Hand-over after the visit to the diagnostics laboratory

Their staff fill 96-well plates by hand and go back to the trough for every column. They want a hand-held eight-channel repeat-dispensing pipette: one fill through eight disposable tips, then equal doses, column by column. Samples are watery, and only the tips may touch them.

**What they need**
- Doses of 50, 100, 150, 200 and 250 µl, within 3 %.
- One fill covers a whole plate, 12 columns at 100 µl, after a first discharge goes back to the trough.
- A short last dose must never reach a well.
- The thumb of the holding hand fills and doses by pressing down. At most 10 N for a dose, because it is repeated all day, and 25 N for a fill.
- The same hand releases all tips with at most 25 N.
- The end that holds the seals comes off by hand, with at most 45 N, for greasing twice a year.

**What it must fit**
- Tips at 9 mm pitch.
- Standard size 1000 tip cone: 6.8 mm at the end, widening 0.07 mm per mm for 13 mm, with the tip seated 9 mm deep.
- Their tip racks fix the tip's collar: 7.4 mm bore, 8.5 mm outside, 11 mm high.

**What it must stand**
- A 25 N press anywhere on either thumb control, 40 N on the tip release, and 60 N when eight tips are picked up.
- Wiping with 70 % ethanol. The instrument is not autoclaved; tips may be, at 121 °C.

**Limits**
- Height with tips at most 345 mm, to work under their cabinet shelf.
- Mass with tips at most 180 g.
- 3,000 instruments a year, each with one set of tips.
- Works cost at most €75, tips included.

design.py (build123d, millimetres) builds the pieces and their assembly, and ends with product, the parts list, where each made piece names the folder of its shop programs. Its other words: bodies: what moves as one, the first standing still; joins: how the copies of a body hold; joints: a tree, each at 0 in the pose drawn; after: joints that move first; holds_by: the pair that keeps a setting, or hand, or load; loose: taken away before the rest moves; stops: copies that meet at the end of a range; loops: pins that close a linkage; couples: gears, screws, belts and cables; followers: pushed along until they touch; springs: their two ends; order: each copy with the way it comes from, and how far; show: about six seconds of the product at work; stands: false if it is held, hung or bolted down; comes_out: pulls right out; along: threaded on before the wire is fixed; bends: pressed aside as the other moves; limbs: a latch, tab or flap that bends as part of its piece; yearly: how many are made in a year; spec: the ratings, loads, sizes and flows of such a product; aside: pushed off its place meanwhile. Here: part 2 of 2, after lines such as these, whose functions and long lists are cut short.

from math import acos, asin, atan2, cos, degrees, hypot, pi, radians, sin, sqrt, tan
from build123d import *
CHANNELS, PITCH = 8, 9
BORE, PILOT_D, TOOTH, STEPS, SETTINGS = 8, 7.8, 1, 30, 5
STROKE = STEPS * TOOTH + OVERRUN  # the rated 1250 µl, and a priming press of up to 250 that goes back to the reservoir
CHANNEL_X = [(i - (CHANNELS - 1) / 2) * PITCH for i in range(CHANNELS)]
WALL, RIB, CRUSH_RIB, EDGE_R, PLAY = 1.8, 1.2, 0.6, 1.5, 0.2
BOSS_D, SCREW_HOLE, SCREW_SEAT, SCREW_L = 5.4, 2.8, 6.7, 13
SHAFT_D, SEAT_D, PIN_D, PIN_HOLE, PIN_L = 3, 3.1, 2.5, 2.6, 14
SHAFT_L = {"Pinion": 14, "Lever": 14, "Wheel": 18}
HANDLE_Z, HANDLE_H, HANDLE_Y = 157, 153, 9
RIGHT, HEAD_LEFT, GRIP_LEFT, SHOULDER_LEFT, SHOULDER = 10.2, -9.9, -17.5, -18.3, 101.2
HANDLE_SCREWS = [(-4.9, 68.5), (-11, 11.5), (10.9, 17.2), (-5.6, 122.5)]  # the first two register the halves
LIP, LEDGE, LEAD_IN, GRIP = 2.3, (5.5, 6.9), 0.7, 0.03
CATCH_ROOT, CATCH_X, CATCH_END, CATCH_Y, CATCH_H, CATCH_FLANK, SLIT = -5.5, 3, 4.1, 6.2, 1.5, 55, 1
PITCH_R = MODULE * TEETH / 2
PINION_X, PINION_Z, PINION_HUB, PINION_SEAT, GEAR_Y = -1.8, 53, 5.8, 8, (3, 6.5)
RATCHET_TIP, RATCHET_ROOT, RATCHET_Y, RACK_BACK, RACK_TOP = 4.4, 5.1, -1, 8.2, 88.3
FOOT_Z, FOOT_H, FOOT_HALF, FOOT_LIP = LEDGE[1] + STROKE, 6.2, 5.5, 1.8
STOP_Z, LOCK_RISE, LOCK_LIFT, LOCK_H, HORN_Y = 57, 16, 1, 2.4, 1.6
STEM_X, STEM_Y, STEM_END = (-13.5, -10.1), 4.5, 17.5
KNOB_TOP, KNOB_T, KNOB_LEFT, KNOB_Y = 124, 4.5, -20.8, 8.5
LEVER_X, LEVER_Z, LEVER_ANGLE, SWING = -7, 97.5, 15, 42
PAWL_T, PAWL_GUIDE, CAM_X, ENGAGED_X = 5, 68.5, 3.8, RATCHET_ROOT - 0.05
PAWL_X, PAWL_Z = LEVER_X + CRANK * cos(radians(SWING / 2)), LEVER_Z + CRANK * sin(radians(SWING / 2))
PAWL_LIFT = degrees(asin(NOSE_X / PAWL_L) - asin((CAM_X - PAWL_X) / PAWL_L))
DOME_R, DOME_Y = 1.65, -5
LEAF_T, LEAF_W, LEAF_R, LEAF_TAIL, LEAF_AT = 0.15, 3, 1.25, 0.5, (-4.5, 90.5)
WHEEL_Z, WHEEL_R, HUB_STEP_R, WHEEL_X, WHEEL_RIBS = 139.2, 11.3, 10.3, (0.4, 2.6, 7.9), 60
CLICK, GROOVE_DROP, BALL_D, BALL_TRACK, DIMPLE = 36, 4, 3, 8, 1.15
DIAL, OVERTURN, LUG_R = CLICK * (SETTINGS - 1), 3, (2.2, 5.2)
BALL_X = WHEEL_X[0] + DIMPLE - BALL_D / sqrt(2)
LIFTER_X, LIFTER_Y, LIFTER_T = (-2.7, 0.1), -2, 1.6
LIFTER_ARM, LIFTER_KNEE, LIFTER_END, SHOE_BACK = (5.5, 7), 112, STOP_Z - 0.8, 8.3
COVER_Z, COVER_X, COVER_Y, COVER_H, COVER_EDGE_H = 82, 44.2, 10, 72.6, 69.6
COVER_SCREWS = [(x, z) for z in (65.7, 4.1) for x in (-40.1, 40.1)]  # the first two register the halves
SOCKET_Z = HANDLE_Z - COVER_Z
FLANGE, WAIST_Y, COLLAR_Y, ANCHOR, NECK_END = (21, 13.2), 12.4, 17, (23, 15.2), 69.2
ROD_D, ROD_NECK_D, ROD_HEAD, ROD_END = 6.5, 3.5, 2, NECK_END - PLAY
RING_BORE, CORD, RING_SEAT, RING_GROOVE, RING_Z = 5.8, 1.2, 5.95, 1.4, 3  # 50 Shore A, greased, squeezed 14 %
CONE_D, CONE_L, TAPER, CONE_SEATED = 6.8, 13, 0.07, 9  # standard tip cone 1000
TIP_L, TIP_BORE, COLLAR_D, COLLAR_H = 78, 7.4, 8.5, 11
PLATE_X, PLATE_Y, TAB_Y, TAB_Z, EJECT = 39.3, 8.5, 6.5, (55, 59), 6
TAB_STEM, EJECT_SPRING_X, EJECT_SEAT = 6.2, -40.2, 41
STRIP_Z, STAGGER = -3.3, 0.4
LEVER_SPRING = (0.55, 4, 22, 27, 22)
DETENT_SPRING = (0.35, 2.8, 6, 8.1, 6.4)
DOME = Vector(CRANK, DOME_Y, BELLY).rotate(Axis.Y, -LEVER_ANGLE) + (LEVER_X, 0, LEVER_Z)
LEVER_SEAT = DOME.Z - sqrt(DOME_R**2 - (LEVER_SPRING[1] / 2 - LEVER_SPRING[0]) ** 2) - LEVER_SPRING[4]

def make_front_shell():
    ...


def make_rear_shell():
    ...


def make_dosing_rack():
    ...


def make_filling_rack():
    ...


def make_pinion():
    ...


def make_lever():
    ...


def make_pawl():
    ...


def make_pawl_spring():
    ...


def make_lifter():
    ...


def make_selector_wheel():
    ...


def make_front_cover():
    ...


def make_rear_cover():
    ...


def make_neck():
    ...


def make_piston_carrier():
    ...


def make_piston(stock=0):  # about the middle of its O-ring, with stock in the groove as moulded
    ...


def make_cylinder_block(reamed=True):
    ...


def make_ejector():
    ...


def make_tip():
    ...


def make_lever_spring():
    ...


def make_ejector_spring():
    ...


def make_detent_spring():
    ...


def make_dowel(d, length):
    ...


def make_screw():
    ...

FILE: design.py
if __name__ == "__main__":
    handle, module = Pos(0, 0, HANDLE_Z), Pos(0, 0, COVER_Z)
    to_rear, to_front, to_right = Rot(-90, 0, 0), Rot(90, 0, 0), Rot(0, 90, 0)
    piston, tip, screw = make_piston(), make_tip(), make_screw()
    ring = Torus((RING_BORE + CORD) / 2, CORD / 2)
    assembly = Compound(children=[
        handle * make_front_shell(),  # Front shell-1
        handle * make_rear_shell(),  # Rear shell-1
        handle * make_dosing_rack(),  # Dosing rack-1
        handle * make_filling_rack(),  # Filling rack-1
        handle * Pos(PINION_X, 0, PINION_Z) * make_pinion(),  # Pinion-1
        handle * Pos(PINION_X, PINION_SEAT - 0.1, PINION_Z) * to_front * make_dowel(SHAFT_D, SHAFT_L["Pinion"]),  # Pinion shaft-1
        handle * Pos(LEVER_X, SHAFT_L["Lever"] / 2, LEVER_Z) * to_front * make_dowel(SHAFT_D, SHAFT_L["Lever"]),  # Lever shaft-1
        handle * Pos(LEVER_X, 0, LEVER_Z) * Rot(0, -LEVER_ANGLE, 0) * make_lever(),  # Lever-1
        handle * Pos(DOME.X, DOME_Y, LEVER_SEAT) * make_lever_spring(),  # Lever spring-1
        handle * Pos(DOME.X, DOME_Y, LEVER_SEAT) * make_dowel(PIN_D, PIN_L),  # Guide pin-1
        handle * Pos(PAWL_X, PAWL_T / 2, PAWL_Z) * Rot(0, PAWL_LIFT, 0) * to_front * make_pawl(),  # Pawl-1
        handle * Pos(PAWL_X, PIN_L / 2, PAWL_Z) * to_front * make_dowel(PIN_D, PIN_L),  # Pawl pin-1
        handle * Pos(LEAF_AT[0], 0, LEAF_AT[1]) * to_front * make_pawl_spring(),  # Pawl spring-1
        handle * make_lifter(),  # Lifter-1
        handle * Pos(0, 0, WHEEL_Z) * make_selector_wheel(),  # Selector wheel-1
        handle * Pos(HEAD_LEFT + WALL + 0.1, 0, WHEEL_Z) * to_right * make_dowel(SHAFT_D, SHAFT_L["Wheel"]),  # Wheel shaft-1
        handle * Pos(BALL_X, 0, WHEEL_Z + BALL_TRACK) * Sphere(BALL_D / 2),  # Detent ball-1
        handle * Pos(HEAD_LEFT + WALL, 0, WHEEL_Z + BALL_TRACK) * to_right * make_detent_spring(),  # Detent spring-1
        *[handle * Pos(x, SCREW_SEAT, z) * to_rear * screw for x, z in HANDLE_SCREWS],  # Screw
        module * make_front_cover(),  # Front cover-1
        module * make_rear_cover(),  # Rear cover-1
        module * make_neck(),  # Neck-1
        module * make_cylinder_block(),  # Cylinder block-1
        module * make_piston_carrier(),  # Piston carrier-1
        *[module * Pos(x, 0, RING_Z + STROKE) * piston for x in CHANNEL_X],  # Piston
        *[module * Pos(x, 0, RING_Z + STROKE) * ring for x in CHANNEL_X],  # O-ring
        module * make_ejector(),  # Ejector-1
        module * Pos(EJECT_SPRING_X, 0, EJECT_SEAT) * make_ejector_spring(),  # Ejector spring-1
        *[module * Pos(x, SCREW_SEAT, z) * to_rear * screw for x, z in COVER_SCREWS],  # Screw
        *[Pos(x, 0, 0) * tip for x in CHANNEL_X],  # Tip
    ])

GREY, GREEN, WHITE = "#bcc0c2 plastic", "#05a08a plastic", "white plastic"
ACETAL, STAINLESS = "acetal (POM)", "stainless steel"
FILLED = "PBT-GF30"  # glass-filled PBT
MADE = {
    "Front shell": ("ABS", GREY), "Rear shell": ("ABS", GREY), "Front cover": ("ABS", GREY), "Rear cover": ("ABS", GREY),
    "Dosing rack": (FILLED, WHITE), "Filling rack": (FILLED, GREEN), "Pinion": ("PA6-GF30", WHITE), "Lever": (FILLED, GREEN),
    "Lifter": (ACETAL, WHITE), "Selector wheel": (ACETAL, GREEN), "Neck": (ACETAL, "#8d9394 plastic"), "Ejector": (ACETAL, GREY),
    "Cylinder block": ("PVDF", "#dcd9c3 plastic"), "Piston carrier": ("PEI", "#c9a15a plastic"), "Piston": ("PEI", "#c9a15a plastic"),
    "Tip": ("PP medical", "clear"), "Pawl": ("stainless steel 420", STAINLESS), "Pawl spring": ("stainless spring steel 301", STAINLESS),
    **{f"{name} spring": ("stainless steel 304", STAINLESS) for name in ("Lever", "Ejector", "Detent")},
}
PIECES = {name: {"folder": name.lower().replace(" ", "_"), "material": material, "finish": finish} for name, (material, finish) in MADE.items()}
PIECES["Pawl spring"]["flexible"] = True
TIPS, PISTONS, RINGS, SCREWS = ([f"{name}-{i + 1}" for i in range(CHANNELS)] for name in ("Tip", "Piston", "O-ring", "Screw"))
X, Y, Z, LEFT, FRONT, DOWN = [1, 0, 0], [0, 1, 0], [0, 0, 1], [-1, 0, 0], [0, -1, 0], [0, 0, -1]
TURN, DOSE = degrees(1 / PITCH_R), SETTINGS * TOOTH
CATCHES = [("front catch", -1, "Front shell-1"), ("rear catch", 1, "Rear shell-1")]
SEALS, TAPERS = ([[copy, "Cylinder block-1"] for copy in copies] for copies in (RINGS, TIPS))
IDLE = 8  # the lever's swing until the pawl is just above the fifth tooth


def in_handle(x, z, y=0):
    return [x, y, HANDLE_Z + z]


def catch_box(side):
    (x0, x1), (y0, y1) = sorted(-side * x for x in (CATCH_ROOT, CATCH_END + SLIT / 2)), sorted(side * y for y in (4.8, 9))
    return [[x0, y0, SOCKET_Z + 2], [x1, y1, SOCKET_Z + 6]]


def put(copies, way, travel):
    return {"put": copies if isinstance(copies, list) else [copies], "from": way, "travel": travel}


def act(name, joint, start, end, grip, at, hold, by, curve):
    return {"act": name, "joint": joint, "from": start, "to": end, "grip": grip, "at": at, "hold": hold, "by": by, "curve": curve, "source": "worked"}


ON_KNOB, ON_LEVER = in_handle(KNOB_LEFT + 4, KNOB_TOP), in_handle(26, 110.9)
ON_COVER, ON_TAB = [25, -COVER_Y, COVER_Z + 55], [-50, 0, COVER_Z + TAB_Z[1]]
SOCKET = [[part, half] for name, _, half in CATCHES for part in (name, "Neck-1")]
DRIVE = ["Lever spring-1", ["Pawl-1", "Dosing rack-1"], *SEALS]  # pawl, rack and carrier slide the eight O-rings down their bores
PRESS = [[0, 1.2], [9.4, 1.5], [12, 6.6], [16, 5.9], [25, 6], [SWING, 5.5]]  # the spring alone, then the rings break away and slide

product = {
    "name": "Eight-channel stepper pipette",
    "yearly": 3000,
    "stands": False,
    "pieces": {
        **PIECES,
        **{f"{name} shaft": {"bought": f"ISO2338 {SHAFT_D}x{length}", "finish": STAINLESS} for name, length in SHAFT_L.items()},
        "Pawl pin": {"bought": f"ISO2338 {PIN_D}x{PIN_L}", "finish": STAINLESS},
        "Guide pin": {"bought": f"ISO2338 {PIN_D}x{PIN_L}", "finish": STAINLESS},  # shut in the lever spring, which it keeps from buckling
        "Detent ball": {"bought": f"BALL {BALL_D}", "finish": STAINLESS},
        "O-ring": {"bought": f"ORING {RING_BORE}x{CORD}", "material": "rubber EPDM"},
        "Screw": {"bought": f"TAPPING 2.2x{SCREW_L}", "finish": STAINLESS},
    },
    "bodies": {
        "handle": ["Front shell-1", "Rear shell-1"],
        "knob": ["Filling rack-1"], "pinion": ["Pinion-1"], "rack": ["Dosing rack-1"],
        "lever": ["Lever-1", "Pawl pin-1"], "pawl": ["Pawl-1"],  # the pin floats in both, shut in by the shells
        "wheel": ["Selector wheel-1"], "lifter": ["Lifter-1"], "ball": ["Detent ball-1"],
        "module": ["Front cover-1", "Rear cover-1", "Neck-1", "Cylinder block-1", "Ejector spring-1", *SCREWS[4:]],
        "pistons": ["Piston carrier-1", *PISTONS, *RINGS], "ejector": ["Ejector-1"],
        **{tip.lower(): [tip] for tip in TIPS},
    },
    "joins": [[piston, "Piston carrier-1", "snap"] for piston in PISTONS],
    "joints": [
        # The racks run the module's whole stroke
        {"name": "rack", "type": "slide", "on": "handle", "moves": "rack", "at": in_handle(RATCHET_ROOT, PINION_Z), "axis": DOWN, "range": [0, STROKE],
         "holds_by": SEALS[0]},
        {"name": "pinion", "type": "hinge", "on": "handle", "moves": "pinion", "at": in_handle(PINION_X, PINION_Z), "axis": Y},
        {"name": "knob", "type": "slide", "on": "handle", "moves": "knob", "at": in_handle(sum(STEM_X) / 2, SHOULDER), "axis": Z, "range": [0, STROKE]},
        {"name": "lever", "type": "hinge", "on": "handle", "moves": "lever", "at": in_handle(LEVER_X, LEVER_Z), "axis": Y, "range": [0, SWING]},
        {"name": "pawl", "type": "hinge", "on": "lever", "moves": "pawl", "at": in_handle(PAWL_X, PAWL_Z), "axis": FRONT, "range": [-2.6, SWING + PAWL_LIFT]},
        {"name": "dial", "type": "hinge", "on": "handle", "moves": "wheel", "at": in_handle(0, WHEEL_Z), "axis": X, "range": [-OVERTURN, DIAL + OVERTURN],
         "holds_by": ["Detent ball-1", "Selector wheel-1"]},
        {"name": "lifter", "type": "slide", "on": "handle", "moves": "lifter", "at": in_handle(sum(LIFTER_X) / 2, 122, LIFTER_Y), "axis": DOWN,
         "range": [turn * TOOTH / CLICK for turn in (-OVERTURN, DIAL + OVERTURN)]},
        {"name": "detent", "type": "slide", "on": "handle", "moves": "ball", "at": in_handle(BALL_X, WHEEL_Z + BALL_TRACK), "axis": LEFT, "range": [0, 0.6]},
        # The module is free after 22; its neck is fixed
        {"name": "module", "type": "slide", "on": "handle", "moves": "module", "at": in_handle(0, WALL), "axis": X, "range": [0, 50],
         "after": {"rack": STROKE}, "comes_out": True, "holds_by": ["front catch", "Front shell-1"]},
        {"name": "pistons", "type": "slide", "on": "module", "moves": "pistons", "at": [0, 0, COVER_Z + NECK_END], "axis": DOWN, "range": [0, STROKE]},
        {"name": "eject", "type": "slide", "on": "module", "moves": "ejector", "at": [EJECT_SPRING_X, 0, COVER_Z + TAB_Z[0]], "axis": DOWN, "range": [0, EJECT]},
        *[{"name": tip.lower(), "type": "slide", "on": "module", "moves": tip.lower(), "at": [x, 0, TIP_L], "axis": DOWN, "range": [0, CONE_SEATED + 3],
           "loose": True, "holds_by": [tip, "Cylinder block-1"]} for tip, x in zip(TIPS, CHANNEL_X)],
    ],
    # The lifter's arm bends along its length, and gives way until a loaded pawl has finished its dose
    "limbs": [{"name": "lockout", "of": "Lifter-1", "box": [[CAM_X - 1, -3, STOP_Z - 2], [RIGHT, 1, LIFTER_KNEE - 2]],
               "at": in_handle(sum(LIFTER_ARM) / 2, LIFTER_KNEE - 2, LIFTER_Y), "axis": Y, "range": [0, 2]},
              *[{"name": name, "of": "Neck-1", "box": catch_box(side),
                 "at": in_handle(-side * CATCH_ROOT, (LIP + LEDGE[0]) / 2, side * CATCH_Y), "axis": Z, "range": [0, 5.2]} for name, side, _ in CATCHES]],
    "stops": [
        {"joint": "lever", "at": 0, "between": ["Lever-1", "Front shell-1"]},
        {"joint": "lever", "at": SWING, "between": ["Pawl-1", "Front shell-1"]},
        {"joint": "rack", "at": 0, "between": ["Dosing rack-1", "Rear shell-1"]},
        {"joint": "rack", "at": STROKE, "between": ["Dosing rack-1", "Rear shell-1"]},
        {"joint": "dial", "at": -OVERTURN, "between": ["Selector wheel-1", "Rear shell-1"]},
        {"joint": "dial", "at": DIAL + OVERTURN, "between": ["Selector wheel-1", "Front shell-1"]},
        {"joint": "module", "at": 0, "between": ["Neck-1", "Front shell-1"]},
        {"joint": "eject", "at": 0, "between": ["Ejector-1", "Rear cover-1"]},
        {"joint": "eject", "at": EJECT, "between": ["Ejector-1", "Rear cover-1"]},
    ],
    # Rod head and piston heads each have 0.1 of end play; the priming press takes it up, and the carrier's flex too
    "loops": [{"between": ["rack", "pistons"], "type": "slot", "at": in_handle(0, FOOT_Z + FOOT_LIP + ROD_HEAD / 2), "axis": Y, "along": X}],
    "couples": [
        # The dosing rack drives the knob in dispensing; in filling and emptying the knob drives the rack
        {"follows": "pinion", "drive": "rack", "ratio": TURN, "between": ["Pinion-1", "Dosing rack-1"]},
        {"follows": "knob", "drive": "pinion", "ratio": 1 / TURN, "between": ["Filling rack-1", "Pinion-1"]},
        {"follows": "lifter", "drive": "dial", "ratio": TOOTH / CLICK, "between": ["Lifter-1", "Selector wheel-1"]},
    ],
    "followers": [
        {"joint": "detent", "between": ["Detent ball-1", "Selector wheel-1"], "toward": -1},
        {"joint": "lockout", "between": ["lockout", "Dosing rack-1"], "toward": -1},
        *[{"joint": name, "between": [name, half], "toward": -1} for name, _, half in CATCHES],
        {"joint": "pawl", "between": ["Pawl-1", "lockout", "Dosing rack-1"], "toward": 1},
        # Only their tapers hold the tips, which fall once ejected and do not come back
        *[{"joint": tip.lower(), "between": [tip, "Ejector-1"], "toward": -1} for tip in TIPS],
    ],
    "bends": [["Pawl spring-1", "Pawl-1"]],
    "springs": [
        {"copy": "Lever spring-1", "from": ["handle", in_handle(DOME.X, LEVER_SEAT, DOME_Y)], "to": ["lever", in_handle(DOME.X, LEVER_SEAT + LEVER_SPRING[4], DOME_Y)]},
        {"copy": "Detent spring-1", "from": ["handle", in_handle(HEAD_LEFT + WALL, WHEEL_Z + BALL_TRACK)],
         "to": ["ball", in_handle(HEAD_LEFT + WALL + DETENT_SPRING[4], WHEEL_Z + BALL_TRACK)]},
        {"copy": "Ejector spring-1", "from": ["module", [EJECT_SPRING_X, 0, COVER_Z + EJECT_SEAT]], "to": ["ejector", [EJECT_SPRING_X, 0, COVER_Z + TAB_Z[0]]]},
    ],
    "order": [
        {"put": ["Cylinder block-1"]},
        *[step for piston, ring in zip(PISTONS, RINGS) for step in (
            {"group": piston.lower(), "steps": [{"put": [piston]}, put(ring, DOWN, 25)]}, put(f"@{piston.lower()}", Z, 25))],
        put("Piston carrier-1", Y, 15), put("Neck-1", Z, 50), {"put": ["Ejector-1"], "path": [[0, 0, -13.2], [0, -30, 0]]},
        put("Front cover-1", FRONT, 20), put("Ejector spring-1", Y, 15), put("Rear cover-1", Y, 20), put(SCREWS[4:], Y, 20),
        {"group": "drive", "steps": [
            {"put": ["Lever-1"]}, {"put": ["Lifter-1"], "path": [[0.7, 0, 0], [0, 0, 60]]}, put("Pawl-1", [-0.2, 0, -1], 15), put("Pawl pin-1", Y, 15),
            put("Selector wheel-1", X, 10), put("Wheel shaft-1", X, 20)]},
        {"group": "handle", "steps": [
            {"put": ["Front shell-1"]}, put(["Pinion shaft-1", "Lever shaft-1"], Y, 20), put("Lever spring-1", Y, 20), {"put": ["Guide pin-1"], "path": [[0, 0, 23], [0, 20, 0]]}, put("@drive", Y, 25),
            {"put": ["Detent ball-1"], "path": [[-1, 0, 0], [0, 15, 0]]}, put("Detent spring-1", Y, 15), put("Pawl spring-1", Y, 15),
            {"put": ["Dosing rack-1"], "path": [[0, 0, -12], [0, 20, 0]]}, put("Filling rack-1", Y, 20), put("Pinion-1", Y, 15),
            put("Rear shell-1", Y, 20), put(SCREWS[:4], Y, 20)]},
        # The handle goes on with its knob up, its dosing rack down and the module's rod pushed in
        {**put("@handle", LEFT, 40),
         "aside": {"Filling rack-1": [0, 0, STROKE], **{copy: [0, 0, -STROKE] for copy in ("Dosing rack-1", "Piston carrier-1", *PISTONS, *RINGS)}}},
        put(TIPS, DOWN, 15),
    ],
    "show": [
        *[step for press in (1, 2) for step in ({"move": {"lever": IDLE}, "seconds": 0.15},
                                                {"move": {"lever": SWING - 1, "rack": press * DOSE}, "seconds": 0.5},
                                                {"move": {"lever": 0}, "seconds": 0.4})],
        {"move": {"rack": STROKE}, "seconds": 0.8}, {"move": {"dial": DIAL}, "seconds": 0.7}, {"move": {"rack": 0}, "seconds": 1},
        {"move": {"rack": STROKE}, "seconds": 0.8}, {"move": {"eject": EJECT}, "seconds": 0.6},
    ],
    "spec": {
        "size": [98, 23, 310], "grams": 162,
        "mates": [["Cylinder block-1", "tip cone 1000"], ["Cylinder block-1", "pitch 9"], ["Tip-1", "tip 1000"]],
        "wetted": TIPS, "meets": ["water", "ethanol"], "range_c": [4, 40],
        "work": [{"drive": "rack", "by": "finger", "out": "pistons", "travel": STROKE, "newtons": 14},
                 {"drive": "lever", "by": "finger", "out": "pistons", "travel": DOSE, "newtons": 14}],
        "loads": [{"joint": "lever", "newtons": 25}, {"joint": "knob", "newtons": 25}, {"joint": "eject", "newtons": 40}],
        "acts": [
            act("attach module", "module", 50, 0, "Front cover-1", ON_COVER, "Front shell-1", SOCKET,
                [[50, 0.3], [18, 0.3], [17, 6], [12, 9], [7, 8], [5.1, 11], [4, 15], [1, 15], [0.4, 2], [0, 12]]),
            act("tip on", "tip-1", CONE_SEATED + 3, 0, "Tip-1", [CHANNEL_X[0], -COLLAR_D / 2, TIP_L - 3], "Front cover-1", TAPERS[:1], [[12, 0], [0.45, 0], [0, 6]]),
            act("volume dial", "dial", DIAL, 0, "Selector wheel-1", in_handle(5, WHEEL_Z, -WHEEL_R), "Front shell-1", ["Detent spring-1", ["Detent ball-1", "Selector wheel-1"]],
                [*[[DIAL - CLICK * k - turn, torque] for k in range(SETTINGS - 1) for turn, torque in ((0, 0), (1, 24), (9, 6), (27, 6), (34, -6))], [0, 0]]),
            act("fill with the knob", "rack", STROKE, 0, "Filling rack-1", ON_KNOB, "Front shell-1", SEALS, [[STROKE, 0], [STROKE - 0.4, 19], [STROKE - 1, 16], [0, 16]]),
            act("prime into the reservoir", "lever", 0, SWING, "Lever-1", ON_LEVER, "Front shell-1", DRIVE, PRESS),
            act("dispense a dose", "lever", 0, SWING, "Lever-1", ON_LEVER, "Front shell-1", DRIVE, PRESS),
            act("empty with the knob", "rack", 0, STROKE, "Filling rack-1", ON_KNOB, "Front shell-1", SEALS, [[0, 0], [0.4, 19], [1, 16], [25, 16], [26, 17], [STROKE, 16]]),
            act("tip eject", "eject", 0, EJECT, "Ejector-1", ON_TAB, "Front cover-1", ["Ejector spring-1", *TAPERS],
                [[0, 2], *[[travel + k * STAGGER, force] for k in range(CHANNELS // 2) for travel, force in ((0.7, 3), (0.75, 18))], [2.4, 3.3], [EJECT, 5.2]]),
            act("detach module", "module", 0, 50, "Front cover-1", ON_COVER, "Front shell-1", SOCKET,
                [[0, 0], [0.05, 12], [0.35, 32], [1, 15], [4, 15], [5, 9], [17, 6], [18, 0.3], [50, 0.3]]),
        ],
    },
}
